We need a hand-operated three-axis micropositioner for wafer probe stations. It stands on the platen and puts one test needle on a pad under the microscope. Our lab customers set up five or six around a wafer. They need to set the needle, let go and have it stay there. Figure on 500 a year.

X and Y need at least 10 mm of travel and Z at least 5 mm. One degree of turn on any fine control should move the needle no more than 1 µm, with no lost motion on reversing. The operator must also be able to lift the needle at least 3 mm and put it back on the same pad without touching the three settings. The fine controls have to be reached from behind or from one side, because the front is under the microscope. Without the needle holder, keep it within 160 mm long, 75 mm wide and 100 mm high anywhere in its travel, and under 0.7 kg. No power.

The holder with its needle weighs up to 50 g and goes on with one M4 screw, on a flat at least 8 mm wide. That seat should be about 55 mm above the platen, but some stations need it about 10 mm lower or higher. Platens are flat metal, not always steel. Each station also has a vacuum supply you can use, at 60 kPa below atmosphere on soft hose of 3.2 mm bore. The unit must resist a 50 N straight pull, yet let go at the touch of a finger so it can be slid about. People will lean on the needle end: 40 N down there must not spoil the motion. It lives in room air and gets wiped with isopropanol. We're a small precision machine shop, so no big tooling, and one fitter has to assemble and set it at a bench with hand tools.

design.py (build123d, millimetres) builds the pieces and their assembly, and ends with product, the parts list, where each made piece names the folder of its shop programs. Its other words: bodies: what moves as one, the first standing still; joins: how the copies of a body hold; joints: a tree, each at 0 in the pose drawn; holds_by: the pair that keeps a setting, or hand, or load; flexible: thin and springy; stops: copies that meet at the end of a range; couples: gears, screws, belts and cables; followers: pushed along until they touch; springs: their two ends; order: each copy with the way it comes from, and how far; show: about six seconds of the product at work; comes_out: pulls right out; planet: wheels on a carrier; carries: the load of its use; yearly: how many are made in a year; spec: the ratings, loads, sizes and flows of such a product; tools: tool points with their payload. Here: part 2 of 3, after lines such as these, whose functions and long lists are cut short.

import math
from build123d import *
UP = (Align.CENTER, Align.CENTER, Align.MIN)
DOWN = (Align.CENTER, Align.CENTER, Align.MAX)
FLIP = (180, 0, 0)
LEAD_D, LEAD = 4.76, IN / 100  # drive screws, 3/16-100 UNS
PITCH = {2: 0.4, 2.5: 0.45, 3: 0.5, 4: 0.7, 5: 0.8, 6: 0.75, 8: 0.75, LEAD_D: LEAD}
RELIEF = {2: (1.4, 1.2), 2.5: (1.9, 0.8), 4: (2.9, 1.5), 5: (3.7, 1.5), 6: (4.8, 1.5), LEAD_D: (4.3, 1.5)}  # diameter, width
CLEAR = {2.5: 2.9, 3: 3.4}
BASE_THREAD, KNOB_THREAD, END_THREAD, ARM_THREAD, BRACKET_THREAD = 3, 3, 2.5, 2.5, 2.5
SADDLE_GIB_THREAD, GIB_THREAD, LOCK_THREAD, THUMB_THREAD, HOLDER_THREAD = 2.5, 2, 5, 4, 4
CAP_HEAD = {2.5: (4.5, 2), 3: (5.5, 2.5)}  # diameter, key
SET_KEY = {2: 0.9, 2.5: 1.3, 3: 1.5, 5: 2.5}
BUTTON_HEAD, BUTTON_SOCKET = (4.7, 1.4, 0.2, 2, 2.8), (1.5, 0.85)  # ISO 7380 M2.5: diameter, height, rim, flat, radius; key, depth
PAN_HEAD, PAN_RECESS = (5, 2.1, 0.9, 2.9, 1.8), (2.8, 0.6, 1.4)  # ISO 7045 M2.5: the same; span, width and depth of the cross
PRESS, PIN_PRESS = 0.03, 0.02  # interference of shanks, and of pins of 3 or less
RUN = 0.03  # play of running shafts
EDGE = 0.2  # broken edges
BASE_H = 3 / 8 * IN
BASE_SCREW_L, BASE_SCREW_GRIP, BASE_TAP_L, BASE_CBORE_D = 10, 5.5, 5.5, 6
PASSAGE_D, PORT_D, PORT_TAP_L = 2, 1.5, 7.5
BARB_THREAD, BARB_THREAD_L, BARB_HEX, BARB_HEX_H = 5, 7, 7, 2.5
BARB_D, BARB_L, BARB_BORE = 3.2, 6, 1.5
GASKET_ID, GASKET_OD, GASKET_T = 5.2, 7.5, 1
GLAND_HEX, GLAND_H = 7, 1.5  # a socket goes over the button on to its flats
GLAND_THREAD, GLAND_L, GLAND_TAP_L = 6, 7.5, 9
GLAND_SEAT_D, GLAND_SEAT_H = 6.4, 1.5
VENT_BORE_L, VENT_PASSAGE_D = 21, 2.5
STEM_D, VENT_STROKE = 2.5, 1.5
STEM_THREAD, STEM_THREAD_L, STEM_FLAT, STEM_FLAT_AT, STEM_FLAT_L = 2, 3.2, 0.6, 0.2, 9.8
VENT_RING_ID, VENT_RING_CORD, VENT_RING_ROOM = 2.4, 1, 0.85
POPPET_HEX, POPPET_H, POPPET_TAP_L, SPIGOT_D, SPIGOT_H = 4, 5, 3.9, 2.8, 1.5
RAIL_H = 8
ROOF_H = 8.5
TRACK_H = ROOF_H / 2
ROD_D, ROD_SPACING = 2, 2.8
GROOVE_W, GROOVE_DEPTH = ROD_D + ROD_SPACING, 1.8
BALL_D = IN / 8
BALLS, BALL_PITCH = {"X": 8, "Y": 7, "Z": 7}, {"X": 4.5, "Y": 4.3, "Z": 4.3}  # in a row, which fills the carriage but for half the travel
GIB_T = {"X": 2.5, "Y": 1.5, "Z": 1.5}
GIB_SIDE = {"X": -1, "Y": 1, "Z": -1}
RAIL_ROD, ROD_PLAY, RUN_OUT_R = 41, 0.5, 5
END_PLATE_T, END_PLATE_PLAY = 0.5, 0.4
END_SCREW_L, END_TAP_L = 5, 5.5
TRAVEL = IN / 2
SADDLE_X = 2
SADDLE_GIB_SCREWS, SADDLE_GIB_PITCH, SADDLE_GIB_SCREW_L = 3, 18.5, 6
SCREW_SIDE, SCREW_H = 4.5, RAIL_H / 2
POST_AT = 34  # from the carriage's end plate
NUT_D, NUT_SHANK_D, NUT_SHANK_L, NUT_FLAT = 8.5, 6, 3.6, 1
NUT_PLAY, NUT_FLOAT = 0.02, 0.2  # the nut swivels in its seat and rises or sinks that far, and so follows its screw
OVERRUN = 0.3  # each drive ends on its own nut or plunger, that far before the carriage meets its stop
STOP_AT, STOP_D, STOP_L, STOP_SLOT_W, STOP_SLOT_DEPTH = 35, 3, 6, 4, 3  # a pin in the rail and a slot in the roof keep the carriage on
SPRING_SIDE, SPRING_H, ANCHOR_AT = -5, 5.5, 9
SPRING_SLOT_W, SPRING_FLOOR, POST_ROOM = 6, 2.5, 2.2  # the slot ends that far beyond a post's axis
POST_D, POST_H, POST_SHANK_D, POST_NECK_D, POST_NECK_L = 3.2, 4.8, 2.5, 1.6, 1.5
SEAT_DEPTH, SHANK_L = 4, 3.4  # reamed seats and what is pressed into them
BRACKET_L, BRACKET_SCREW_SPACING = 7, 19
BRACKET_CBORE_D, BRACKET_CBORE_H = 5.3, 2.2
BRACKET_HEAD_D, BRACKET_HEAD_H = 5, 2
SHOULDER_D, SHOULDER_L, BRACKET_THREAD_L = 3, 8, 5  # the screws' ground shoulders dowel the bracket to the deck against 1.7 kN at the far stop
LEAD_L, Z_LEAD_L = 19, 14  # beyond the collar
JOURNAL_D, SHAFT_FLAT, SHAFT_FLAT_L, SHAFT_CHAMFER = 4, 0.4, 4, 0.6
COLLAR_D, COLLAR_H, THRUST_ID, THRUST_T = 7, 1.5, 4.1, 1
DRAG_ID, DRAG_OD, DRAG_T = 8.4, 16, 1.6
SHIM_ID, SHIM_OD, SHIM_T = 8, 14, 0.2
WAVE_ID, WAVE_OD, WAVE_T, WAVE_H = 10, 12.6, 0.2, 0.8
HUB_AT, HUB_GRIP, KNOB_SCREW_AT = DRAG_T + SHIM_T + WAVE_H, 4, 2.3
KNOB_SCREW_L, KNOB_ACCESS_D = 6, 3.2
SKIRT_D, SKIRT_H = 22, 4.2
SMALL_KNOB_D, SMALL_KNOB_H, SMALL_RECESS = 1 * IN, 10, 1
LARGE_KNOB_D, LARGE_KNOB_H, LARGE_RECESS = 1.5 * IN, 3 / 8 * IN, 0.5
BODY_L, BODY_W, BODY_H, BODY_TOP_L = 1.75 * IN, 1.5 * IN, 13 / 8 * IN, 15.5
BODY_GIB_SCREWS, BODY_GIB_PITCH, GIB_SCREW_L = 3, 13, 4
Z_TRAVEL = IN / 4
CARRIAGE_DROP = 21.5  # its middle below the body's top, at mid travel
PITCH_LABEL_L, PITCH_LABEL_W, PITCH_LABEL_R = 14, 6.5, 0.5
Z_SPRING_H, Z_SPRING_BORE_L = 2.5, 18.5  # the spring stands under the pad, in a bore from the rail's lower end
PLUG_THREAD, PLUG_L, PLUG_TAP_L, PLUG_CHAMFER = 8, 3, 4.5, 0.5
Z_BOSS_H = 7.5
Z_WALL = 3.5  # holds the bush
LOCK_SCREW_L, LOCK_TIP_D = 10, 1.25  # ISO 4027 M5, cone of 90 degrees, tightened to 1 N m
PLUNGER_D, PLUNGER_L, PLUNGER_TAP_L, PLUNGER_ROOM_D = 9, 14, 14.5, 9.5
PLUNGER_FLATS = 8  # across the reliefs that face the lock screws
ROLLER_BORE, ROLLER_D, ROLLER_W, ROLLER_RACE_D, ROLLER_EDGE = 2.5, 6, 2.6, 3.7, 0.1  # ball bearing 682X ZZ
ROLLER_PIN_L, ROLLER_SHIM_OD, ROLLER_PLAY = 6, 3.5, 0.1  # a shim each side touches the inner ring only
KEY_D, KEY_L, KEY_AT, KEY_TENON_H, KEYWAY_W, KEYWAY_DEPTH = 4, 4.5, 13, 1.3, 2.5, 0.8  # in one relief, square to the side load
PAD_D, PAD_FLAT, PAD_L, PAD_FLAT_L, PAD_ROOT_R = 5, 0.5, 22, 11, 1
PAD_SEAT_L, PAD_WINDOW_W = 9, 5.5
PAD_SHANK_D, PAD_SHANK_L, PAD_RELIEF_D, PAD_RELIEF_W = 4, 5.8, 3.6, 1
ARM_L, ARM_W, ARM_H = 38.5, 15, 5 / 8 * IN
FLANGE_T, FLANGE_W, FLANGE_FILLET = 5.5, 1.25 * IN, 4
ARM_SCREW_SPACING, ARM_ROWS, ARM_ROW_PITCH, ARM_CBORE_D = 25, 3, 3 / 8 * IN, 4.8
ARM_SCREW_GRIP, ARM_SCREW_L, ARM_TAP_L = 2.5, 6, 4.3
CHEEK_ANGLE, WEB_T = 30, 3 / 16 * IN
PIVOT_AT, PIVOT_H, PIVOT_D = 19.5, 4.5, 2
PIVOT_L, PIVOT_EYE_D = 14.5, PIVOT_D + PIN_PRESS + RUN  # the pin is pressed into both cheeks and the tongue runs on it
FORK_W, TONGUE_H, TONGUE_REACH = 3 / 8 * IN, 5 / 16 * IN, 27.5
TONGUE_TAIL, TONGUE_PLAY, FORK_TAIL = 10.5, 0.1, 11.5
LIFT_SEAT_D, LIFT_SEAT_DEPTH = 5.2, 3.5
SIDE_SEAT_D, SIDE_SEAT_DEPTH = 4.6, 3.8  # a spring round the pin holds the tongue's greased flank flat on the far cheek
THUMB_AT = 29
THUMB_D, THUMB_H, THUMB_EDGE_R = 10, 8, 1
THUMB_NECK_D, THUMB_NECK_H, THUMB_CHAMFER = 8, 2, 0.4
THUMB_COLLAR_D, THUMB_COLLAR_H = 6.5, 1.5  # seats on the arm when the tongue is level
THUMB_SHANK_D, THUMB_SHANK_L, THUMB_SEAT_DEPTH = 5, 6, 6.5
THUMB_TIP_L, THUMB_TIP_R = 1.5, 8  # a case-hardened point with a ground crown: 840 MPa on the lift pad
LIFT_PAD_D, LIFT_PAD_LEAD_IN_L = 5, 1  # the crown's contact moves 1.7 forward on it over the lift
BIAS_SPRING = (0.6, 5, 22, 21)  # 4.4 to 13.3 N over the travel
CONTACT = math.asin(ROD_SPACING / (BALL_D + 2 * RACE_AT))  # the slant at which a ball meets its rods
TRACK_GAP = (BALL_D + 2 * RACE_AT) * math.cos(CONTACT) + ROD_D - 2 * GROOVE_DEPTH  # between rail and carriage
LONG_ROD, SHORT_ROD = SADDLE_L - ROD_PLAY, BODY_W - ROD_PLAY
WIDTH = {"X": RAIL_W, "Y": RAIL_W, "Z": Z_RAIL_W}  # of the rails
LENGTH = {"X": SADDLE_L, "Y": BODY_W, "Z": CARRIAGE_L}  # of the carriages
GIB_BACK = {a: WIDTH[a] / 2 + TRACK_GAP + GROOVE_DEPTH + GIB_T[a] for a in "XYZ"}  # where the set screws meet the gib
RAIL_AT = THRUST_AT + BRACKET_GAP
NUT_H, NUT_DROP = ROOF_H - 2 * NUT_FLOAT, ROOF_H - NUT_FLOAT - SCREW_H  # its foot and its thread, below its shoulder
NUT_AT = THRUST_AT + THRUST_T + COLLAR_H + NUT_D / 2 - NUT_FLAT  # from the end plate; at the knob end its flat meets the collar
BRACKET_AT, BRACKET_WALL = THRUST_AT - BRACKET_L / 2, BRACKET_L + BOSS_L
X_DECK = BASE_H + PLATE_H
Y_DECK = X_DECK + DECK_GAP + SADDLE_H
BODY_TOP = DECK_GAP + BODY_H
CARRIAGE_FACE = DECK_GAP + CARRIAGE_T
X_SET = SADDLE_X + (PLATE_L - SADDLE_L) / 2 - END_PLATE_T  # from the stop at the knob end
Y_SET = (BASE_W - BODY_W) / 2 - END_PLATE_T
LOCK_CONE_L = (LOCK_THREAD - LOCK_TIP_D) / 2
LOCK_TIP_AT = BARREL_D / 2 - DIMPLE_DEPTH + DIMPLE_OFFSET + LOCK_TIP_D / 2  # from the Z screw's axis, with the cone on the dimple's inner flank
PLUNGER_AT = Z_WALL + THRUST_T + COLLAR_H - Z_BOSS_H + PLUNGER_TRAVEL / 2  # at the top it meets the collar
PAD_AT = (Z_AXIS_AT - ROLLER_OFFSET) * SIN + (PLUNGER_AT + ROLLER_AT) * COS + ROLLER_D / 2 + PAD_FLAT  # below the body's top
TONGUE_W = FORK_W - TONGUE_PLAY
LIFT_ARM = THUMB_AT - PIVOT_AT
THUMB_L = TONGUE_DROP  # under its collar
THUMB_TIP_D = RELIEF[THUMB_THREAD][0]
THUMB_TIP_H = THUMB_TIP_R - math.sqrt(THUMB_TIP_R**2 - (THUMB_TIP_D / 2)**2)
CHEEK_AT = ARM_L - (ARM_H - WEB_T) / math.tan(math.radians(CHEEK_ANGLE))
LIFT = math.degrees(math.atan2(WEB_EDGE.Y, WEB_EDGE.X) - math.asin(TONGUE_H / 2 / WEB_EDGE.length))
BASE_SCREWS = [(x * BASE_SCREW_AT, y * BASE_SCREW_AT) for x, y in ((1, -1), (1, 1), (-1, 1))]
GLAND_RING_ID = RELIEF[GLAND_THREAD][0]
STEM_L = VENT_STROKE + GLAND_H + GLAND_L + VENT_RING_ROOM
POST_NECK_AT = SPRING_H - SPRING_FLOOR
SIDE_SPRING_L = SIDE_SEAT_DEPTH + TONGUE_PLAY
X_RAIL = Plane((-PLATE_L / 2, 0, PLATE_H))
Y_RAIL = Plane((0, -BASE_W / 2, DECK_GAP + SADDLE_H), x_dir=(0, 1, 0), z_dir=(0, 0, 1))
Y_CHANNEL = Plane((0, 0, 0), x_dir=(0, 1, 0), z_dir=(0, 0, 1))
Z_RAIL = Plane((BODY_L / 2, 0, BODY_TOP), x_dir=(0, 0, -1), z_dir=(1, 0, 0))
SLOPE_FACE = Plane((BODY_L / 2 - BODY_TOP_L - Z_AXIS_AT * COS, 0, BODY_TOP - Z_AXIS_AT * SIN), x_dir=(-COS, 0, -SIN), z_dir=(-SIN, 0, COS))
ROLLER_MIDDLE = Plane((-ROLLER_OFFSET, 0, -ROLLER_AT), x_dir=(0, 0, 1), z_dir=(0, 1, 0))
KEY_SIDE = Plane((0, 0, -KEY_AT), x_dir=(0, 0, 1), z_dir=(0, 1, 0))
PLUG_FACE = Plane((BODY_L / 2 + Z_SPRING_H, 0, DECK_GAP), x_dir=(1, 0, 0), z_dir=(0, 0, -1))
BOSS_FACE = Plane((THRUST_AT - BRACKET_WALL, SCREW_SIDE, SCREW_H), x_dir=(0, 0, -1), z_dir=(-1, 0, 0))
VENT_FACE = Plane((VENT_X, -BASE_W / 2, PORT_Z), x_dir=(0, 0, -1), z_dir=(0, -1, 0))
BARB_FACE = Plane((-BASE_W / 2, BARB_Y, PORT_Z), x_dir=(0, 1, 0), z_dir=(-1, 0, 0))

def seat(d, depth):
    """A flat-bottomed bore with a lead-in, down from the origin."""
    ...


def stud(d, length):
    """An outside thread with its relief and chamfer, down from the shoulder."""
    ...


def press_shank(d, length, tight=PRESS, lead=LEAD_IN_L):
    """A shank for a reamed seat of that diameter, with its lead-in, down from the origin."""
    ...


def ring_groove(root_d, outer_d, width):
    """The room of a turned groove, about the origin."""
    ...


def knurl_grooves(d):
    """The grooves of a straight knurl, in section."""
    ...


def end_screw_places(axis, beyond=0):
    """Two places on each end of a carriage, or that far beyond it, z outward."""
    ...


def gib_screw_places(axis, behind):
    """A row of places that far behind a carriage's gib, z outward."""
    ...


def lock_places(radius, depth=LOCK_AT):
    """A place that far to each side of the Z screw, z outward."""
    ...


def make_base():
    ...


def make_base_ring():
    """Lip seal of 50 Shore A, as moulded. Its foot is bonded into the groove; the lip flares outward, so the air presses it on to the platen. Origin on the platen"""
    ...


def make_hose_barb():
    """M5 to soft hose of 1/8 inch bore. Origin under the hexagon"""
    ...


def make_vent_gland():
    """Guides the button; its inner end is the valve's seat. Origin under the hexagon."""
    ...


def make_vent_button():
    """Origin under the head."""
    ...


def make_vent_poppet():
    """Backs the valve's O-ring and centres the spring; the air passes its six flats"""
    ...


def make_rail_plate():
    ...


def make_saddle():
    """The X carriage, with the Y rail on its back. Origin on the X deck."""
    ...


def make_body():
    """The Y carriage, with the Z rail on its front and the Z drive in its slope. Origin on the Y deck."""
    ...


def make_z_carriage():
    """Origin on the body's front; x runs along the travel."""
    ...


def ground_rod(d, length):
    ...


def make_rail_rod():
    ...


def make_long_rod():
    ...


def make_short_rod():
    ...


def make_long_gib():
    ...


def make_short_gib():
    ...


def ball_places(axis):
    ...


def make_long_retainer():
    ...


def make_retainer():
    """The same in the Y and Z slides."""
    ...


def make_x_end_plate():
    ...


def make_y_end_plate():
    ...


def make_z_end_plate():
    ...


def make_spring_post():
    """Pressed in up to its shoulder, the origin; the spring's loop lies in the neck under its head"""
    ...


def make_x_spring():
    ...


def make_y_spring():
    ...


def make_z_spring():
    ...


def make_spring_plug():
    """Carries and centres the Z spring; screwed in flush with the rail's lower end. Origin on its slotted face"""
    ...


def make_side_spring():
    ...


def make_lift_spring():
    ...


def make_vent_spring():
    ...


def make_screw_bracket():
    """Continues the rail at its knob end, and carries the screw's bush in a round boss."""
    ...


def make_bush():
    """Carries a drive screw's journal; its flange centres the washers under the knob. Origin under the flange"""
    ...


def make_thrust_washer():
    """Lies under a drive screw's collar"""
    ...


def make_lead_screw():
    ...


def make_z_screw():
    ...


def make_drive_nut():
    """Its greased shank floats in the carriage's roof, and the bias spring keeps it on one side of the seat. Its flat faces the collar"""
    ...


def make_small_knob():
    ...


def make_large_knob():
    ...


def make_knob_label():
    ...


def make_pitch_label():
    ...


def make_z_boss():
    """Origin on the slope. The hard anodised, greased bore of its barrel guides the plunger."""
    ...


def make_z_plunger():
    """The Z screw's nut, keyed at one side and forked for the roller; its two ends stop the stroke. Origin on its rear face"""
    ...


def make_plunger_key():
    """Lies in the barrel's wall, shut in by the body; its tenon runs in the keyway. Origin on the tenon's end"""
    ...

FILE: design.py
def make_z_pad():
    """A hardened finger with a level, ground flat for the plunger's roller and a seat for the spring beneath. Origin on its shoulder, at the carriage's roof"""
    with BuildPart() as pad:
        add(press_shank(PAD_SHANK_D, PAD_SHANK_L), rotation=FLIP)
        with Locations((0, 0, PAD_RELIEF_W / 2)):  # run-out for the grinding wheel
            add(ring_groove(PAD_RELIEF_D, PAD_D, PAD_RELIEF_W), mode=Mode.SUBTRACT)
        Cylinder(PAD_D / 2, PAD_L, align=DOWN)
        with BuildSketch(Plane.XZ):
            with Locations((-PAD_FLAT, -PAD_L)):
                RectangleRounded(PAD_D, 2 * PAD_FLAT_L, PAD_ROOT_R, align=(Align.MAX, Align.CENTER))
            with Locations((PAD_FLAT, Z_SPRING_H - ROOF_H)):
                RectangleRounded(PAD_D, PAD_SEAT_L, PAD_ROOT_R, align=(Align.MIN, Align.CENTER))
        extrude(amount=PAD_D, both=True, mode=Mode.SUBTRACT)
    return pad.part


# ---------------------------------------------------------------- arm

def make_arm():
    """Origin under the middle of its flange's back."""
    with BuildPart() as arm:
        with BuildSketch() as plan:
            Rectangle(FLANGE_T, FLANGE_W, align=(Align.MIN, Align.CENTER))
            Rectangle(ARM_L, ARM_W, align=(Align.MIN, Align.CENTER))
            fillet(plan.vertices().group_by(Axis.X)[1].sort_by(Axis.Y)[1:3], FLANGE_FILLET)
        extrude(amount=ARM_H)
        chamfer(arm.edges().filter_by(Plane.XY), EDGE)
        with BuildSketch(Plane.XZ):  # the cheeks rise toward the end
            Polygon((CHEEK_AT, 0), (ARM_L, 0), (ARM_L, ARM_H - WEB_T), align=None)
        extrude(amount=ARM_W, both=True, mode=Mode.SUBTRACT)
        with BuildSketch():  # fork for the tongue
            SlotCenterPoint((ARM_L, 0), (PIVOT_AT - FORK_TAIL, 0), FORK_W)
        extrude(amount=ARM_H - WEB_T, mode=Mode.SUBTRACT)
        with Locations((PIVOT_AT - TONGUE_TAIL, 0, ARM_H - WEB_T)):
            Cylinder(LIFT_SEAT_D / 2, LIFT_SEAT_DEPTH, align=UP, mode=Mode.SUBTRACT)
        with Locations((THUMB_AT, 0, ARM_H)):
            Hole(THUMB_THREAD / 2)
        with Locations(Location((PIVOT_AT, -ARM_W / 2, PIVOT_H), (90, 0, 0))):
            add(seat(PIVOT_D, ARM_W), mode=Mode.SUBTRACT)
        with Locations(Location((ARM_SCREW_GRIP, 0, ARM_H / 2), (0, 90, 0))), GridLocations(0, ARM_SCREW_SPACING, 1, 2):
            Hole(CLEAR[ARM_THREAD] / 2)
            Cylinder(ARM_CBORE_D / 2, FLANGE_T + FLANGE_FILLET, align=UP, mode=Mode.SUBTRACT)
    return arm.part


def make_tongue():
    """Origin on its pivot."""
    with BuildPart() as tongue:
        with BuildSketch():
            SlotCenterPoint(((TONGUE_REACH - TONGUE_TAIL) / 2, 0), (TONGUE_REACH, 0), TONGUE_W)
        extrude(amount=TONGUE_H / 2, both=True)
        chamfer(tongue.edges().filter_by(Plane.XY), EDGE)
        with Locations(Plane.XZ.offset(TONGUE_W / 2)):
            CounterBoreHole(PIVOT_EYE_D / 2, SIDE_SEAT_D / 2, SIDE_SEAT_DEPTH)
        with Locations((TONGUE_REACH, 0, TONGUE_H / 2)):  # M4 seat for the needle holder, which is sold separately
            CounterSinkHole(HOLDER_THREAD / 2, HOLDER_THREAD / 2 + EDGE, counter_sink_angle=90)
        with Locations((-TONGUE_TAIL, 0, TONGUE_H / 2)):
            Hole(LIFT_SEAT_D / 2, LIFT_SEAT_DEPTH)
        with Locations((LIFT_ARM, 0, TONGUE_H / 2)):  # seat for the lift pad
            add(seat(LIFT_PAD_D, SEAT_DEPTH), mode=Mode.SUBTRACT)
    return tongue.part


def make_lift_pad():
    """A hardened anvil under the thumbscrew, pressed down to the floor of its seat. Origin on its ground face"""
    return press_shank(LIFT_PAD_D, SEAT_DEPTH, PIN_PRESS, LIFT_PAD_LEAD_IN_L)


def make_pivot_pin():
    return ground_rod(PIVOT_D + PIN_PRESS, PIVOT_L)


def make_thumb_knob():
    """Origin under the neck."""
    with BuildPart() as head:
        with Locations((0, 0, THUMB_NECK_H)):
            Cylinder(THUMB_D / 2, THUMB_H, align=UP)
        chamfer(head.edges().sort_by(Axis.Z)[0], THUMB_CHAMFER)
        fillet(head.edges().sort_by(Axis.Z)[-1], THUMB_EDGE_R)
        extrude(knurl_grooves(THUMB_D), amount=THUMB_NECK_H + THUMB_H, mode=Mode.SUBTRACT)
        Cylinder(THUMB_NECK_D / 2, THUMB_NECK_H, align=UP)
        chamfer(head.edges().sort_by(Axis.Z)[0], THUMB_CHAMFER)
        add(seat(THUMB_SHANK_D, THUMB_SEAT_DEPTH), rotation=FLIP, mode=Mode.SUBTRACT)
    return head.part


def make_thumbscrew():
    """Tilts the tongue against its spring with a hard, crowned point. Origin under the collar that stops it on the arm."""
    with BuildPart() as screw:
        Cylinder(THUMB_COLLAR_D / 2, THUMB_COLLAR_H, align=UP)
        with Locations((0, 0, THUMB_COLLAR_H)):
            add(press_shank(THUMB_SHANK_D, THUMB_SHANK_L), rotation=FLIP)
        add(stud(THUMB_THREAD, THUMB_L - THUMB_TIP_L))
        with BuildSketch(Plane.XZ.shift_origin((0, 0, -THUMB_L))):
            with BuildLine():
                side = Polyline((0, 0), (0, THUMB_TIP_L), (THUMB_TIP_D / 2, THUMB_TIP_L), (THUMB_TIP_D / 2, THUMB_TIP_H))
                RadiusArc(side @ 1, side @ 0, THUMB_TIP_R)
            make_face()
        revolve(axis=Axis.Z)
    return screw.part


# ---------------------------------------------------------------- standard parts

def socket(key, depth):
    with BuildPart() as recess:
        with BuildSketch():
            RegularPolygon(key / 2, 6, major_radius=False)
        extrude(amount=-depth)
    return recess.part


def shank(d, length):
    with BuildPart() as piece:
        Cylinder(d / 2, length, align=DOWN)
        chamfer(piece.edges().sort_by(Axis.Z)[0], 0.12 * d)
    return piece.part


def make_cap_screw(d, length):
    head, key = CAP_HEAD[d]
    with BuildPart() as screw:
        Cylinder(head / 2, d, align=UP)
        chamfer(screw.edges().sort_by(Axis.Z)[-1], d / 10)
        add(shank(d, length))
        with Locations((0, 0, d)):
            add(socket(key, 0.55 * d), mode=Mode.SUBTRACT)
    return screw.part


def domed_screw(d, height, rim, flat, radius):
    """An end plate's screw with a head of those sizes."""
    with BuildPart() as screw:
        with BuildSketch(Plane.XZ):
            with BuildLine():
                side = Polyline((flat / 2, height), (0, height), (0, 0), (d / 2, 0), (d / 2, rim))
                RadiusArc(side @ 0, side @ 1, radius)
            make_face()
        revolve(axis=Axis.Z)
        add(shank(END_THREAD, END_SCREW_L))
    return screw.part


def make_button_screw():
    with BuildPart() as screw:
        add(domed_screw(*BUTTON_HEAD))
        with Locations(screw.faces().sort_by(Axis.Z)[-1].center()):
            add(socket(*BUTTON_SOCKET), mode=Mode.SUBTRACT)
    return screw.part


def make_pan_screw():
    span, width, depth = PAN_RECESS
    with BuildPart() as screw:
        add(domed_screw(*PAN_HEAD))
        top = screw.part.bounding_box().max.Z
        with BuildSketch(Plane.XZ, Plane.YZ):
            Polygon((-width / 2, top - depth), (width / 2, top - depth), (span / 2, top), (-span / 2, top), align=None)
        extrude(amount=width / 2, both=True, mode=Mode.SUBTRACT)
    return screw.part


def make_set_screw(d, length):
    with BuildPart() as screw:
        add(shank(d, length))
        add(socket(SET_KEY[d], 0.4 * length), mode=Mode.SUBTRACT)
    return screw.part


def make_lock_screw():
    with BuildPart() as screw:
        Cylinder(LOCK_THREAD / 2, LOCK_SCREW_L, align=DOWN)
        chamfer(screw.edges().sort_by(Axis.Z)[0], LOCK_CONE_L)
        add(socket(SET_KEY[LOCK_THREAD], 0.4 * LOCK_SCREW_L), mode=Mode.SUBTRACT)
    return screw.part


def make_bracket_screw():
    """A shoulder screw. Origin under the head."""
    with BuildPart() as screw:
        Cylinder(BRACKET_HEAD_D / 2, BRACKET_HEAD_H, align=UP)
        chamfer(screw.edges().sort_by(Axis.Z)[-1], EDGE)
        Cylinder(SHOULDER_D / 2, SHOULDER_L, align=DOWN)
        with Locations((0, 0, -SHOULDER_L)):
            add(stud(BRACKET_THREAD, BRACKET_THREAD_L))
        with Locations((0, 0, BRACKET_HEAD_H)):
            add(socket(CAP_HEAD[BRACKET_THREAD][1], 0.55 * BRACKET_THREAD), mode=Mode.SUBTRACT)
    return screw.part


def make_dowel(d, length):
    with BuildPart() as dowel:
        Cylinder(d / 2, length, align=UP)
        chamfer(dowel.edges().filter_by(GeomType.CIRCLE), d / 10)
    return dowel.part


def make_washer(bore, outer, thickness):
    with BuildPart() as washer:
        Cylinder(outer / 2, thickness, align=UP)
        Hole(bore / 2)
    return washer.part


def make_wave_washer():
    """Three waves, at its working height; the knob presses it down from 1.18, and its 15 N give the drag."""
    swing, turns = (WAVE_H - WAVE_T) / 2, [math.radians(10 * i) for i in range(36)]
    rims = [Edge.make_spline([(d / 2 * math.cos(a), d / 2 * math.sin(a), swing * (1 + math.cos(3 * a))) for a in turns], periodic=True)
            for d in (WAVE_ID, WAVE_OD)]
    with BuildPart() as washer:
        extrude(Face.make_surface_from_curves(*rims), amount=WAVE_T, dir=(0, 0, 1))
    return washer.part


def make_roller_inner_ring():
    return make_washer(ROLLER_BORE, ROLLER_RACE_D, ROLLER_W)


def make_roller_outer_ring():
    """With the bearing's balls and shields."""
    with BuildPart() as ring:
        add(make_washer(ROLLER_RACE_D + RUN, ROLLER_D, ROLLER_W))
        chamfer(ring.edges().filter_by(GeomType.CIRCLE), ROLLER_EDGE)
    return ring.part


def make_o_ring(bore, cord):
    with BuildPart() as ring:
        Torus((bore + cord) / 2, cord / 2)
    return ring.part


def make_ball():
    with BuildPart() as ball:
        Sphere(BALL_D / 2)
    return ball.part


# ---------------------------------------------------------------- places in the product

ALONG, ACROSS, END_ON = Rot(0, 90, 0), Rot(90, 0, 0), Plane.YZ.location
AT_PLATE = Pos(0, 0, BASE_H)
AT_SADDLE = Pos(SADDLE_X, 0, X_DECK)
AT_BODY = Pos(SADDLE_X, 0, Y_DECK)
AT_RAIL = {"X": AT_PLATE * X_RAIL.location, "Y": AT_SADDLE * Y_RAIL.location, "Z": AT_BODY * Z_RAIL.location}
AT_CARRIAGE = {"X": AT_SADDLE, "Y": AT_BODY * Y_CHANNEL.location, "Z": AT_RAIL["Z"] * Pos(CARRIAGE_DROP, 0)}
AT_RETAINER = {"X": AT_CARRIAGE["X"] * Pos((TRAVEL / 2 - X_SET) / 2, 0), "Y": AT_CARRIAGE["Y"] * Pos((TRAVEL / 2 - Y_SET) / 2, 0), "Z": AT_CARRIAGE["Z"]}
AT_ROOF = {"X": AT_RAIL["X"] * Pos(X_SET, 0, ROOF_H), "Y": AT_RAIL["Y"] * Pos(Y_SET, 0, ROOF_H)}
AT_ANCHOR = {a: AT_RAIL[a] * Pos(ANCHOR_AT, SPRING_SIDE, SPRING_FLOOR) for a in "XY"}
AT_POST = {a: AT_ROOF[a] * Pos(POST_AT, SPRING_SIDE) for a in "XY"}
AT_SPRING = {a: AT_ANCHOR[a] * Pos(-(POST_NECK_D + BIAS_SPRING[0]) / 2, 0, POST_NECK_AT) * END_ON for a in "XY"}
AT_PLUG = AT_BODY * PLUG_FACE.location
AT_Z_SPRING = AT_PLUG * Pos(0, 0, -PLUG_L) * Rot(*FLIP)
AT_SLOPE = AT_BODY * SLOPE_FACE.location
AT_PLUNGER = AT_SLOPE * Pos(0, 0, -PLUNGER_AT)
AT_ROLLER = AT_PLUNGER * ROLLER_MIDDLE.location
AT_BOSS = {a: AT_RAIL[a] * BOSS_FACE.location for a in "XY"} | {"Z": AT_SLOPE * Pos(0, 0, Z_BOSS_H)}
AT_COLLAR = {a: AT_BOSS[a] * Pos(0, 0, -wall - THRUST_T) for a, wall in zip("XYZ", (BRACKET_WALL, BRACKET_WALL, Z_WALL))}
AT_KNOB = {a: AT_BOSS[a] * Pos(0, 0, HUB_AT) for a in "XYZ"}
AT_ARM = AT_BODY * Pos(BODY_L / 2 + CARRIAGE_FACE, 0, BODY_TOP - CARRIAGE_DROP - ARM_H / 2)
AT_PIVOT = AT_ARM * Pos(PIVOT_AT, 0, PIVOT_H)
AT_TONGUE = AT_PIVOT * Pos(0, TONGUE_PLAY / 2)
AT_SIDE_SPRING = AT_PIVOT * Pos(0, SIDE_SPRING_L - FORK_W / 2) * ACROSS
AT_THUMB = AT_ARM * Pos(THUMB_AT, 0, ARM_H)
AT_LIFT_SPRING = AT_PIVOT * Pos(-TONGUE_TAIL, 0, TONGUE_H / 2 - LIFT_SEAT_DEPTH)
AT_BARB = BARB_FACE.location * Pos(0, 0, GASKET_T)
AT_VENT = VENT_FACE.location
AT_VENT_SPRING = AT_VENT * Pos(0, 0, -VENT_BORE_L)
LABEL_AT = {a: SMALL_KNOB_H - SKIRT_H - SMALL_RECESS for a in "XZ"} | {"Y": LARGE_KNOB_H - SKIRT_H - LARGE_RECESS}


def rod_places(frame, y, outward):
    """Two rods on each side, their flats toward the balls."""
    return [frame * Plane((0, side * y, TRACK_H + row * ROD_SPACING / 2), x_dir=(0, outward * side * math.cos(CONTACT), -row * math.sin(CONTACT)), z_dir=(1, 0, 0)).location
            for side in (-1, 1) for row in (-1, 1)]


def rail_rods(axis, middle):
    return rod_places(AT_RAIL[axis] * Pos(middle, 0), WIDTH[axis] / 2 - GROOVE_DEPTH + ROD_D / 2, 1)


def carriage_rods(axis):
    return rod_places(AT_CARRIAGE[axis], WIDTH[axis] / 2 + TRACK_GAP + GROOVE_DEPTH - ROD_D / 2, -1)


def retainer_places(axis):
    return [AT_RETAINER[axis] * Pos(0, side * (WIDTH[axis] + TRACK_GAP) / 2, TRACK_H) * ACROSS for side in (-1, 1)]


def gib_place(axis):
    return AT_CARRIAGE[axis] * Pos(0, GIB_SIDE[axis] * (GIB_BACK[axis] - GIB_T[axis] / 2), TRACK_H) * ACROSS


def gib_screws(axis, length):
    return [AT_CARRIAGE[axis] * place for place in gib_screw_places(axis, length)]


def end_plates(axis):
    return [AT_CARRIAGE[axis] * Pos(end * (LENGTH[axis] + END_PLATE_T) / 2, 0) * END_ON for end in (-1, 1)]


def end_screws(axis):
    return [AT_CARRIAGE[axis] * place for place in end_screw_places(axis, END_PLATE_T)]


if __name__ == "__main__":
    ball, retainer, post = make_ball(), make_retainer(), make_spring_post()
    rail_rod, long_rod, short_rod = make_rail_rod(), make_long_rod(), make_short_rod()
    end_screw, gib_screw = make_button_screw(), make_set_screw(GIB_THREAD, GIB_SCREW_L)
    small_knob = make_small_knob()
    assembly = Compound(children=[
        make_base(),  # Base-1
        make_base_ring(),  # Base ring-1
        AT_BARB * make_hose_barb(),  # Hose barb-1
        BARB_FACE.location * make_washer(GASKET_ID, GASKET_OD, GASKET_T),  # Barb gasket-1
        AT_VENT * make_vent_gland(),  # Vent gland-1
        AT_VENT * Pos(0, 0, -GLAND_SEAT_H / 2) * make_o_ring(GLAND_RING_ID, VENT_RING_CORD),  # Gland ring-1
        AT_VENT * Pos(0, 0, GLAND_H + VENT_STROKE) * make_vent_button(),  # Vent button-1
        AT_VENT * Pos(0, 0, -GLAND_L - VENT_RING_ROOM / 2) * make_o_ring(VENT_RING_ID, VENT_RING_CORD),  # Vent ring-1
        AT_VENT * Pos(0, 0, -GLAND_L - VENT_RING_ROOM) * make_vent_poppet(),  # Vent poppet-1
        AT_VENT_SPRING * make_vent_spring(),  # Vent spring-1
        AT_PLATE * make_rail_plate(),  # Rail plate-1
        *[AT_PLATE * Pos(x, y, -BASE_SCREW_GRIP) * Rot(*FLIP) * make_cap_screw(BASE_THREAD, BASE_SCREW_L) for x, y in BASE_SCREWS],  # Base screw
        AT_SADDLE * make_saddle(),  # Saddle-1
        AT_BODY * make_body(),  # Body-1
        AT_CARRIAGE["Z"] * make_z_carriage(),  # Z carriage-1
        *[place * rail_rod for place in rail_rods("Z", RAIL_ROD / 2)],  # Rail rod
        *[place * long_rod for place in carriage_rods("X") + rail_rods("X", RAIL_AT + (LONG_ROD + ROD_PLAY) / 2)],  # Long rod
        *[place * short_rod for place in carriage_rods("Y") + carriage_rods("Z")],  # Short rod
        *[place * short_rod for place in rail_rods("Y", RAIL_AT + (SHORT_ROD + ROD_PLAY) / 2)],  # Short rod
        *[place * make_long_retainer() for place in retainer_places("X")],  # Long retainer
        *[place * retainer for a in "YZ" for place in retainer_places(a)],  # Retainer
        *[place * hole * ball for a in "XYZ" for place in retainer_places(a) for hole in ball_places(a)],  # Ball
        gib_place("X") * make_long_gib(),  # Long gib-1
        *[gib_place(a) * make_short_gib() for a in "YZ"],  # Short gib
        *[place * make_set_screw(SADDLE_GIB_THREAD, SADDLE_GIB_SCREW_L) for place in gib_screws("X", SADDLE_GIB_SCREW_L)],  # Saddle gib screw
        *[place * gib_screw for a in "YZ" for place in gib_screws(a, GIB_SCREW_L)],  # Gib screw
        *[place * make_x_end_plate() for place in end_plates("X")],  # X end plate
        *[place * make_y_end_plate() for place in end_plates("Y")],  # Y end plate
        *[place * make_z_end_plate() for place in end_plates("Z")],  # Z end plate
        *[place * make_pan_screw() for place in end_screws("X")],  # Saddle end screw
        *[place * end_screw for a in "YZ" for place in end_screws(a)],  # End screw
        *[AT_RAIL[a] * Pos(STOP_AT, SCREW_SIDE, RAIL_H - SHANK_L) * make_dowel(STOP_D, STOP_L) for a in "XY"],  # Stop pin
        *[place * post for a in "XY" for place in (AT_ANCHOR[a], AT_POST[a] * Rot(*FLIP))],  # Spring post
        AT_SPRING["X"] * make_x_spring(),  # X spring-1
        AT_SPRING["Y"] * make_y_spring(),  # Y spring-1
        AT_Z_SPRING * make_z_spring(),  # Z spring-1
        AT_PLUG * make_spring_plug(),  # Spring plug-1
        *[AT_ROOF[a] * Pos(NUT_AT, SCREW_SIDE, -NUT_FLOAT) * make_drive_nut() for a in "XY"],  # Drive nut
        *[AT_RAIL[a] * make_screw_bracket() for a in "XY"],  # Screw bracket
        *[AT_RAIL[a] * Pos(BRACKET_AT, side * BRACKET_SCREW_SPACING / 2, RAIL_H - BRACKET_CBORE_H) * make_bracket_screw() for a in "XY" for side in (-1, 1)],  # Bracket screw
        *[AT_BOSS[a] * make_bush() for a in "XYZ"],  # Bush
        *[AT_COLLAR[a] * make_thrust_washer() for a in "XYZ"],  # Thrust washer
        *[AT_COLLAR[a] * make_lead_screw() for a in "XY"],  # Lead screw
        AT_COLLAR["Z"] * make_z_screw(),  # Z screw-1
        *[AT_BOSS[a] * make_washer(DRAG_ID, DRAG_OD, DRAG_T) for a in "XYZ"],  # Drag washer
        *[AT_BOSS[a] * Pos(0, 0, DRAG_T) * make_washer(SHIM_ID, SHIM_OD, SHIM_T) for a in "XYZ"],  # Shim ring
        *[AT_KNOB[a] * Pos(0, 0, -WAVE_H) * make_wave_washer() for a in "XYZ"],  # Wave washer
        *[AT_KNOB[a] * small_knob for a in "XZ"],  # Small knob
        AT_KNOB["Y"] * make_large_knob(),  # Large knob-1
        *[AT_KNOB[a] * Pos(JOURNAL_D / 2 - SHAFT_FLAT + KNOB_SCREW_L, 0, KNOB_SCREW_AT) * ALONG * make_set_screw(KNOB_THREAD, KNOB_SCREW_L) for a in "XYZ"],  # Knob screw
        *[AT_KNOB[a] * Pos(0, 0, LABEL_AT[a]) * make_knob_label() for a in "XYZ"],  # Knob label
        AT_SLOPE * make_z_boss(),  # Z boss-1
        *[AT_SLOPE * place * make_lock_screw() for place in lock_places(LOCK_TIP_AT + LOCK_SCREW_L)],  # Lock screw
        AT_PLUNGER * make_z_plunger(),  # Z plunger-1
        AT_ROLLER * Pos(0, 0, -ROLLER_W / 2) * make_roller_inner_ring(),  # Roller inner ring-1
        AT_ROLLER * Pos(0, 0, -ROLLER_W / 2) * make_roller_outer_ring(),  # Roller outer ring-1
        *[AT_ROLLER * Pos(0, 0, z) * make_washer(ROLLER_BORE, ROLLER_SHIM_OD, SHIM_T) for z in (-ROLLER_W / 2 - SHIM_T, ROLLER_W / 2)],  # Roller shim
        AT_ROLLER * Pos(0, 0, -ROLLER_PIN_L / 2) * make_dowel(ROLLER_BORE, ROLLER_PIN_L),  # Roller pin-1
        AT_SLOPE * KEY_SIDE.offset(PLUNGER_FLATS / 2 - KEYWAY_DEPTH + RUN).location * make_plunger_key(),  # Plunger key-1
        AT_RAIL["Z"] * Pos(PAD_AT, 0, ROOF_H) * make_z_pad(),  # Z pad-1

        AT_BODY * Pos(BODY_L / 2 + RAIL_H - PITCH_LABEL_W / 2 - EDGE, 0, BODY_TOP) * make_pitch_label(),  # Pitch label-1
        AT_ARM * make_arm(),  # Arm-1
        *[AT_CARRIAGE["Z"] * Pos(0, side * ARM_SCREW_SPACING / 2, CARRIAGE_FACE + ARM_SCREW_GRIP) * make_cap_screw(ARM_THREAD, ARM_SCREW_L) for side in (-1, 1)],  # Arm screw
        AT_TONGUE * make_tongue(),  # Tongue-1
        AT_TONGUE * Pos(LIFT_ARM, 0, TONGUE_H / 2) * make_lift_pad(),  # Lift pad-1
        AT_SIDE_SPRING * make_side_spring(),  # Side spring-1
        AT_PIVOT * ACROSS * make_pivot_pin(),  # Pivot pin-1
        AT_LIFT_SPRING * make_lift_spring(),  # Lift spring-1
        AT_THUMB * make_thumbscrew(),  # Thumbscrew-1
        AT_THUMB * Pos(0, 0, THUMB_COLLAR_H) * make_thumb_knob(),  # Thumb knob-1
    ])


# ---------------------------------------------------------------- product

ALUMINIUM, STAINLESS, BRASS, FREE_CUTTING = "aluminium 6061-T6", "stainless steel 303", "brass C360", "free-cutting steel 11SMnPb30"
BLACK, CLEAR_ANODISED, BLACKENED = "black anodised", "aluminium", "blackened steel"
PER_DEGREE = LEAD / 360
THUMB_RISE = LIFT_ARM * math.tan(math.radians(LIFT)) + (TONGUE_H / 2 + THUMB_TIP_R) * (1 / math.cos(math.radians(LIFT)) - 1)
THUMB_TURN = THUMB_RISE / PITCH[THUMB_THREAD] * 360  # lifts the tongue to its stop
THUMB_OUT = THUMB_L / PITCH[THUMB_THREAD] * 360


def point(place, x=0, y=0, z=0):
    return [round(v, 3) for v in (place * Pos(x, y, z)).position]


def way(place, x=0, y=0, z=0):
    return [round(v, 6) for v in (place * Pos(x, y, z)).position - place.position]


def copies(name, first, last):
    return [f"{name}-{i}" for i in range(first, last + 1)]


def thread(male, d, start, end):
    return {"male": male, "d": d, "pitch": PITCH[d], "from": list(start), "to": list(end)}


def stud_thread(d, length, shoulder=0):
    return thread(True, d, (0, 0, shoulder - RELIEF[d][1]), (0, 0, shoulder - length))


def made(name, material, finish, *threads):
    return {name: {"folder": name.lower().replace(" ", "_"), "material": material, "finish": finish} | ({"threads": list(threads)} if threads else {})}


def put(names, direction, travel):
    return {"put": [names] if isinstance(names, str) else names, "from": direction, "travel": travel}


def rod_pairs(name, first):
    """Four rods, by their side of the slide."""
    return {-1: copies(name, first, first + 1), 1: copies(name, first + 2, first + 3)}


RAILS = {"X": "Rail plate-1", "Y": "Saddle-1", "Z": "Body-1"}
CARRIAGES = {"X": "Saddle-1", "Y": "Body-1", "Z": "Z carriage-1"}
GIBS = {"X": "Long gib-1", "Y": "Short gib-1", "Z": "Short gib-2"}
RAIL_RODS = {"X": rod_pairs("Long rod", 5), "Y": rod_pairs("Short rod", 9), "Z": rod_pairs("Rail rod", 1)}
CARRIAGE_RODS = {"X": rod_pairs("Long rod", 1), "Y": rod_pairs("Short rod", 1), "Z": rod_pairs("Short rod", 5)}
RETAINERS = {"X": copies("Long retainer", 1, 2), "Y": copies("Retainer", 1, 2), "Z": copies("Retainer", 3, 4)}
FIRST_BALL = {a: 1 + 2 * sum(BALLS[before] for before in "XYZ"[:n]) for n, a in enumerate("XYZ")}
SLIDE_BALLS = {a: copies("Ball", first, first + 2 * BALLS[a] - 1) for a, first in FIRST_BALL.items()}


def lay_rail_rods(axis):
    """The rods are bonded into the corners of their grooves, under a vee setting bar that turns their flats to the balls."""
    return [put(pair, way(AT_RAIL[axis], y=side), 4) for side, pair in RAIL_RODS[axis].items()]


def lay_carriage_rods(axis):
    """Likewise; one pair is bonded to the gib, in its waxed groove."""
    return [put(GIBS[axis], way(AT_RAIL[axis], y=-GIB_SIDE[axis]), 6), *(put(pair, way(AT_RAIL[axis], y=-side), 4) for side, pair in CARRIAGE_RODS[axis].items())]


def close_slide(axis, gib_screw_names, end_screw_names):
    """Feeds in both retainers, each hole taking its greased ball at the track's mouth; then sets the gib and fits the end plates."""
    steps = []
    for row, retainer_name in enumerate(RETAINERS[axis]):
        group, balls = f"{axis} ball row {row + 1}", SLIDE_BALLS[axis][row * BALLS[axis]:(row + 1) * BALLS[axis]]
        steps += [{"group": group, "steps": [{"put": [retainer_name]}, put(balls, way(AT_RAIL[axis], y=1), 5)]},
                  put(f"@{group}", way(AT_RAIL[axis], x=-1), 55)]
    steps.append(put(gib_screw_names, way(AT_RAIL[axis], y=GIB_SIDE[axis]), 10))
    for plate, end in ((1, -1), (2, 1)):
        steps += [put(f"{axis} end plate-{plate}", way(AT_RAIL[axis], z=1) if axis == "Z" else way(AT_RAIL[axis], x=end), 15),
                  put(end_screw_names[2 * plate - 2:2 * plate], way(AT_RAIL[axis], x=end), 6)]
    return steps


def build_drive(axis, n, housing, screw, knob_name):
    """Bush, greased screw, washers and knob of drive n, on its housing."""
    out, back = way(AT_BOSS[axis], z=1), way(AT_BOSS[axis], z=-1)
    return [{"put": [housing]}, put(f"Bush-{n}", out, 5), put(f"Thrust washer-{n}", back, 25), put(screw, back, 35),
            put(f"Drag washer-{n}", out, 8), put(f"Shim ring-{n}", out, 8), put(f"Wave washer-{n}", out, 8), put(knob_name, out, 12),
            put(f"Knob screw-{n}", way(AT_BOSS[axis], x=1), 20), put(f"Knob label-{n}", out, 4)]


def build_plunger():
    """The roller goes into the fork with a shim greased on to each side, and its pin is pressed in below the keyway's floor."""
    near, far = way(AT_ROLLER, z=1), way(AT_ROLLER, z=-1)
    roller = [{"put": ["Roller inner ring-1", "Roller outer ring-1"]}, put("Roller shim-1", far, 2), put("Roller shim-2", near, 2)]
    return [{"put": ["Z plunger-1"]}, {"group": "roller", "steps": roller}, put("@roller", way(AT_SLOPE, z=-1), 7), put("Roller pin-1", near, 8)]


def coil(copy, place, length, first, second):
    return {"copy": copy, "from": [first, point(place)], "to": [second, point(place, z=length)]}


ABOVE, BELOW, FRONT = [0, 0, 1], [0, 0, -1], [1, 0, 0]
RANGE = {"X": [-X_SET, TRAVEL - X_SET], "Y": [-Y_SET, TRAVEL - Y_SET], "Z": [-Z_TRAVEL / 2, Z_TRAVEL / 2]}
FREE_RANGE = RANGE | {"Z": [way_up * (Z_TRAVEL / 2 + OVERRUN) for way_up in (-1, 1)]}  # the Z carriage only leans on its drive
ROLLING = {a: [SLIDE_BALLS[a][0], rod] for a, rod in zip("XYZ", ("Long rod-2", "Short rod-2", "Short rod-6"))}
ROLLING_RADIUS = BALL_D / 2 * math.cos(CONTACT)
NOSE = point(AT_TONGUE, TONGUE_REACH, 0, TONGUE_H / 2)
HOSE_MOUTH = point(AT_BARB, z=BARB_HEX_H + BARB_L - 0.5)
SLIDES = (("X", "base", "saddle", [1, 0, 0]), ("Y", "saddle", "body", [0, 1, 0]), ("Z", "body", "carriage", [0, 0, 1]))

product = {
    "name": "Three-axis probe micropositioner",
    "yearly": 500,
    "pieces": {
        **made("Base", ALUMINIUM, BLACK,
               thread(False, BARB_THREAD, point(BARB_FACE.location), point(BARB_FACE.location, z=-PORT_TAP_L)),
               thread(False, GLAND_THREAD, point(AT_VENT), point(AT_VENT, z=-GLAND_TAP_L))),
        **made("Base ring", "rubber NBR", "black rubber"),
        **made("Hose barb", BRASS, "brass", stud_thread(BARB_THREAD, BARB_THREAD_L)),
        **made("Vent gland", ALUMINIUM, BLACK, stud_thread(GLAND_THREAD, GLAND_L)),
        **made("Vent button", FREE_CUTTING, BLACKENED, stud_thread(STEM_THREAD, STEM_THREAD_L, -STEM_L)),
        **made("Vent poppet", BRASS, "brass", thread(False, STEM_THREAD, (0, 0, 0), (0, 0, -POPPET_TAP_L))),
        **made("Vent spring", "spring steel", "steel"),
        **made("Rail plate", ALUMINIUM, BLACK),
        **made("Saddle", ALUMINIUM, BLACK),
        **made("Body", ALUMINIUM, BLACK, thread(False, PLUG_THREAD, point(PLUG_FACE.location), point(PLUG_FACE.location, z=-PLUG_TAP_L))),
        **made("Z carriage", ALUMINIUM, BLACK),
        **made("Long rod", "bearing steel 100Cr6", "bright steel"),
        **made("Rail rod", "bearing steel 100Cr6", "bright steel"),
        **made("Short rod", "bearing steel 100Cr6", "bright steel"),
        **made("Retainer", "brass C260", "brass"),
        **made("Long retainer", "brass C260", "brass"),
        **made("Long gib", "spring steel", "steel"),
        **made("Short gib", "spring steel", "steel"),
        **made("X end plate", "steel DC01", BLACKENED),
        **made("Y end plate", "steel DC01", BLACKENED),
        **made("Z end plate", "steel DC01", BLACKENED),
        **made("Spring post", STAINLESS, "stainless steel"),
        **made("X spring", "spring steel", "steel"),
        **made("Y spring", "spring steel", "steel"),
        **made("Z spring", "spring steel", "steel"),
        **made("Spring plug", BRASS, "brass", thread(True, PLUG_THREAD, (0, 0, 0), (0, 0, -PLUG_L))),
        **made("Drive nut", BRASS, "brass", thread(False, LEAD_D, (NUT_FLAT - NUT_D / 2, 0, -NUT_DROP), (NUT_D / 2, 0, -NUT_DROP))),
        **made("Screw bracket", ALUMINIUM, BLACK),
        **made("Lead screw", STAINLESS, "stainless steel", stud_thread(LEAD_D, LEAD_L, -COLLAR_H)),
        **made("Z screw", STAINLESS, "stainless steel", stud_thread(LEAD_D, Z_LEAD_L, -COLLAR_H)),
        **made("Bush", "phosphor bronze", "bronze"),
        **made("Thrust washer", "phosphor bronze", "bronze"),
        **made("Small knob", ALUMINIUM, CLEAR_ANODISED),
        **made("Large knob", ALUMINIUM, CLEAR_ANODISED),
        **made("Knob label", "PET", "black plastic"),
        **made("Pitch label", "PET", "black plastic"),
        **made("Z boss", ALUMINIUM, BLACK),
        **made("Z plunger", BRASS, "brass", thread(False, LEAD_D, (0, 0, 0), (0, 0, -PLUNGER_TAP_L))),
        **made("Plunger key", STAINLESS, "stainless steel"),
        **made("Z pad", "tool steel O1", "bright steel"),
        **made("Arm", ALUMINIUM, BLACK, thread(False, THUMB_THREAD, (THUMB_AT, 0, ARM_H), (THUMB_AT, 0, ARM_H - WEB_T))),
        **made("Tongue", ALUMINIUM, BLACK, thread(False, HOLDER_THREAD, (TONGUE_REACH, 0, TONGUE_H / 2), (TONGUE_REACH, 0, -TONGUE_H / 2))),
        **made("Lift pad", "tool steel O1", "bright steel"),
        **made("Pivot pin", "bearing steel 100Cr6", "bright steel"),
        **made("Lift spring", "spring steel", "steel"),
        **made("Side spring", "spring steel", "steel"),
        **made("Thumbscrew", FREE_CUTTING, BLACKENED, stud_thread(THUMB_THREAD, THUMB_L - THUMB_TIP_L)),
        **made("Thumb knob", ALUMINIUM, CLEAR_ANODISED),
        "Vent ring": {"bought": f"ORING {VENT_RING_ID}x{VENT_RING_CORD}", "material": "rubber NBR"},
        "Gland ring": {"bought": f"ORING {GLAND_RING_ID}x{VENT_RING_CORD}", "material": "rubber NBR"},
        "Barb gasket": {"bought": "flat sealing ring DIN 7603 5 x 7.5 x 1, polyamide, for M5", "material": "PA6", "finish": "white plastic", "grams": 0.03},
        # cap screws are class 12.9; gib, knob and lock screws, the spring plug and the poppet go in with removable thread locker
        "Base screw": {"bought": f"ISO4762 M{BASE_THREAD}x{BASE_SCREW_L}", "finish": BLACKENED},
        "Bracket screw": {"bought": f"shoulder screw {SHOULDER_D} x {SHOULDER_L}, M{BRACKET_THREAD}, 12.9", "material": "alloy steel 12.9", "finish": BLACKENED, "grams": 0.9,
                          "threads": [stud_thread(BRACKET_THREAD, BRACKET_THREAD_L, -SHOULDER_L)]},
        "Arm screw": {"bought": f"ISO4762 M{ARM_THREAD}x{ARM_SCREW_L}", "finish": BLACKENED},
        "End screw": {"bought": f"ISO7380 M{END_THREAD}x{END_SCREW_L}", "finish": BLACKENED},
        "Saddle end screw": {"bought": f"ISO7045 M{END_THREAD}x{END_SCREW_L}", "finish": BLACKENED},
        "Saddle gib screw": {"bought": f"ISO4026 M{SADDLE_GIB_THREAD}x{SADDLE_GIB_SCREW_L}", "finish": BLACKENED},
        "Gib screw": {"bought": f"ISO4026 M{GIB_THREAD}x{GIB_SCREW_L}", "finish": BLACKENED},
        "Knob screw": {"bought": f"ISO4026 M{KNOB_THREAD}x{KNOB_SCREW_L}", "finish": BLACKENED},
        "Lock screw": {"bought": f"set screw with cone point ISO 4027 M{LOCK_THREAD} x {LOCK_SCREW_L}", "material": "steel", "finish": BLACKENED, "grams": 1,
                       "threads": [thread(True, LOCK_THREAD, (0, 0, 0), (0, 0, LOCK_CONE_L - LOCK_SCREW_L))]},
        "Ball": {"bought": f"BALL {BALL_D}"},
        **{f"Roller {ring} ring": {"bought": "miniature ball bearing 682X ZZ, 2.5 x 6 x 2.6, greased, static rating 74 N", "material": "bearing steel",
                                   "finish": "bright steel", "grams": grams} for ring, grams in (("inner", 0.1), ("outer", 0.25))},
        "Roller shim": {"bought": "shim ring 2.5 x 3.5 x 0.2, steel", "material": "steel", "finish": "bright steel", "grams": 0.01},
        "Roller pin": {"bought": f"ISO2338 {ROLLER_BORE}x{ROLLER_PIN_L}"},  # h8: a push fit in the bearing
        "Stop pin": {"bought": f"ISO2338 {STOP_D}x{STOP_L}"},
        "Drag washer": {"bought": "ptfe washer M8, 8.4 x 16 x 1.6", "material": "ptfe", "finish": "white plastic", "grams": 0.5},
        "Shim ring": {"bought": "shim ring 8 x 14 x 0.2, steel, DIN 988", "material": "steel", "finish": "bright steel", "grams": 0.16},
        "Wave washer": {"bought": "wave spring washer for bearing 624, 12.6 x 10 x 0.2, 15 N", "material": "spring steel", "finish": "bright steel",
                        "grams": 0.07, "flexible": True},
    },
    "bodies": {
        "base": ["Base-1"],
        "saddle": ["Saddle-1", *copies("Long rod", 1, 4), *copies("Short rod", 9, 12), "Long gib-1", *copies("Saddle gib screw", 1, 3), *copies("X end plate", 1, 2),
                   *copies("Saddle end screw", 1, 4), "Stop pin-2", "Drive nut-1", *copies("Spring post", 2, 3), "Y spring-1", "Screw bracket-2",
                   *copies("Bracket screw", 3, 4), "Bush-2", "Thrust washer-2", "Drag washer-2"],
        "body": ["Body-1", *copies("Short rod", 1, 4), *copies("Rail rod", 1, 4), "Short gib-1", *copies("Gib screw", 1, 3), *copies("Y end plate", 1, 2),
                 *copies("End screw", 1, 4), "Drive nut-2", "Spring post-4", "Z spring-1", "Spring plug-1", "Z boss-1",
                 *copies("Lock screw", 1, 2), "Plunger key-1", "Bush-3", "Thrust washer-3", "Drag washer-3", "Pitch label-1"],
        "carriage": ["Z carriage-1", *copies("Short rod", 5, 8), "Short gib-2", *copies("Gib screw", 4, 5), *copies("Z end plate", 1, 2),
                     *copies("End screw", 5, 8), "Z pad-1", "Arm-1", *copies("Arm screw", 1, 2), "Pivot pin-1", "Lift spring-1", "Side spring-1"],
        **{f"{a} balls": RETAINERS[a] + SLIDE_BALLS[a][1:] for a in "XYZ"},
        **{f"{a} first ball": [ball] for a, (ball, rod) in ROLLING.items()},
        "X spindle": ["Lead screw-1", "Small knob-1", "Knob screw-1", "Knob label-1", "Wave washer-1", "Shim ring-1"],
        "Y spindle": ["Lead screw-2", "Large knob-1", "Knob screw-2", "Knob label-2", "Wave washer-2", "Shim ring-2"],
        "Z spindle": ["Z screw-1", "Small knob-2", "Knob screw-3", "Knob label-3", "Wave washer-3", "Shim ring-3"],
        "plunger": ["Z plunger-1", "Roller pin-1", "Roller inner ring-1", *copies("Roller shim", 1, 2)],
        "roller": ["Roller outer ring-1"],
        "tongue": ["Tongue-1", "Lift pad-1"],
        "thumbscrew": ["Thumbscrew-1", "Thumb knob-1"],
        "button": ["Vent button-1", "Vent ring-1", "Vent poppet-1"],
    },
    "joins": [
        *[[rod, RAILS[a], "glue"] for a in "XYZ" for pair in RAIL_RODS[a].values() for rod in pair],
        *[[rod, GIBS[a] if side == GIB_SIDE[a] else CARRIAGES[a], "glue"] for a in "XYZ" for side, pair in CARRIAGE_RODS[a].items() for rod in pair],
        *[[post, block, "press"] for post, block in zip(copies("Spring post", 1, 4), ("Rail plate-1", "Saddle-1", "Saddle-1", "Body-1"))],
        ["Stop pin-1", "Rail plate-1", "press"], ["Stop pin-2", "Saddle-1", "press"],
        ["Bush-1", "Screw bracket-1", "press"], ["Bush-2", "Screw bracket-2", "press"], ["Bush-3", "Z boss-1", "press"],
        ["Z pad-1", "Z carriage-1", "press"], ["Pivot pin-1", "Arm-1", "press"], ["Thumbscrew-1", "Thumb knob-1", "press"],
        ["Roller pin-1", "Z plunger-1", "press"], ["Lift pad-1", "Tongue-1", "press"],
        ["Base ring-1", "Base-1", "glue"],
        ["Knob label-1", "Small knob-1", "glue"], ["Knob label-2", "Large knob-1", "glue"], ["Knob label-3", "Small knob-2", "glue"],
        ["Pitch label-1", "Body-1", "glue"],
    ],
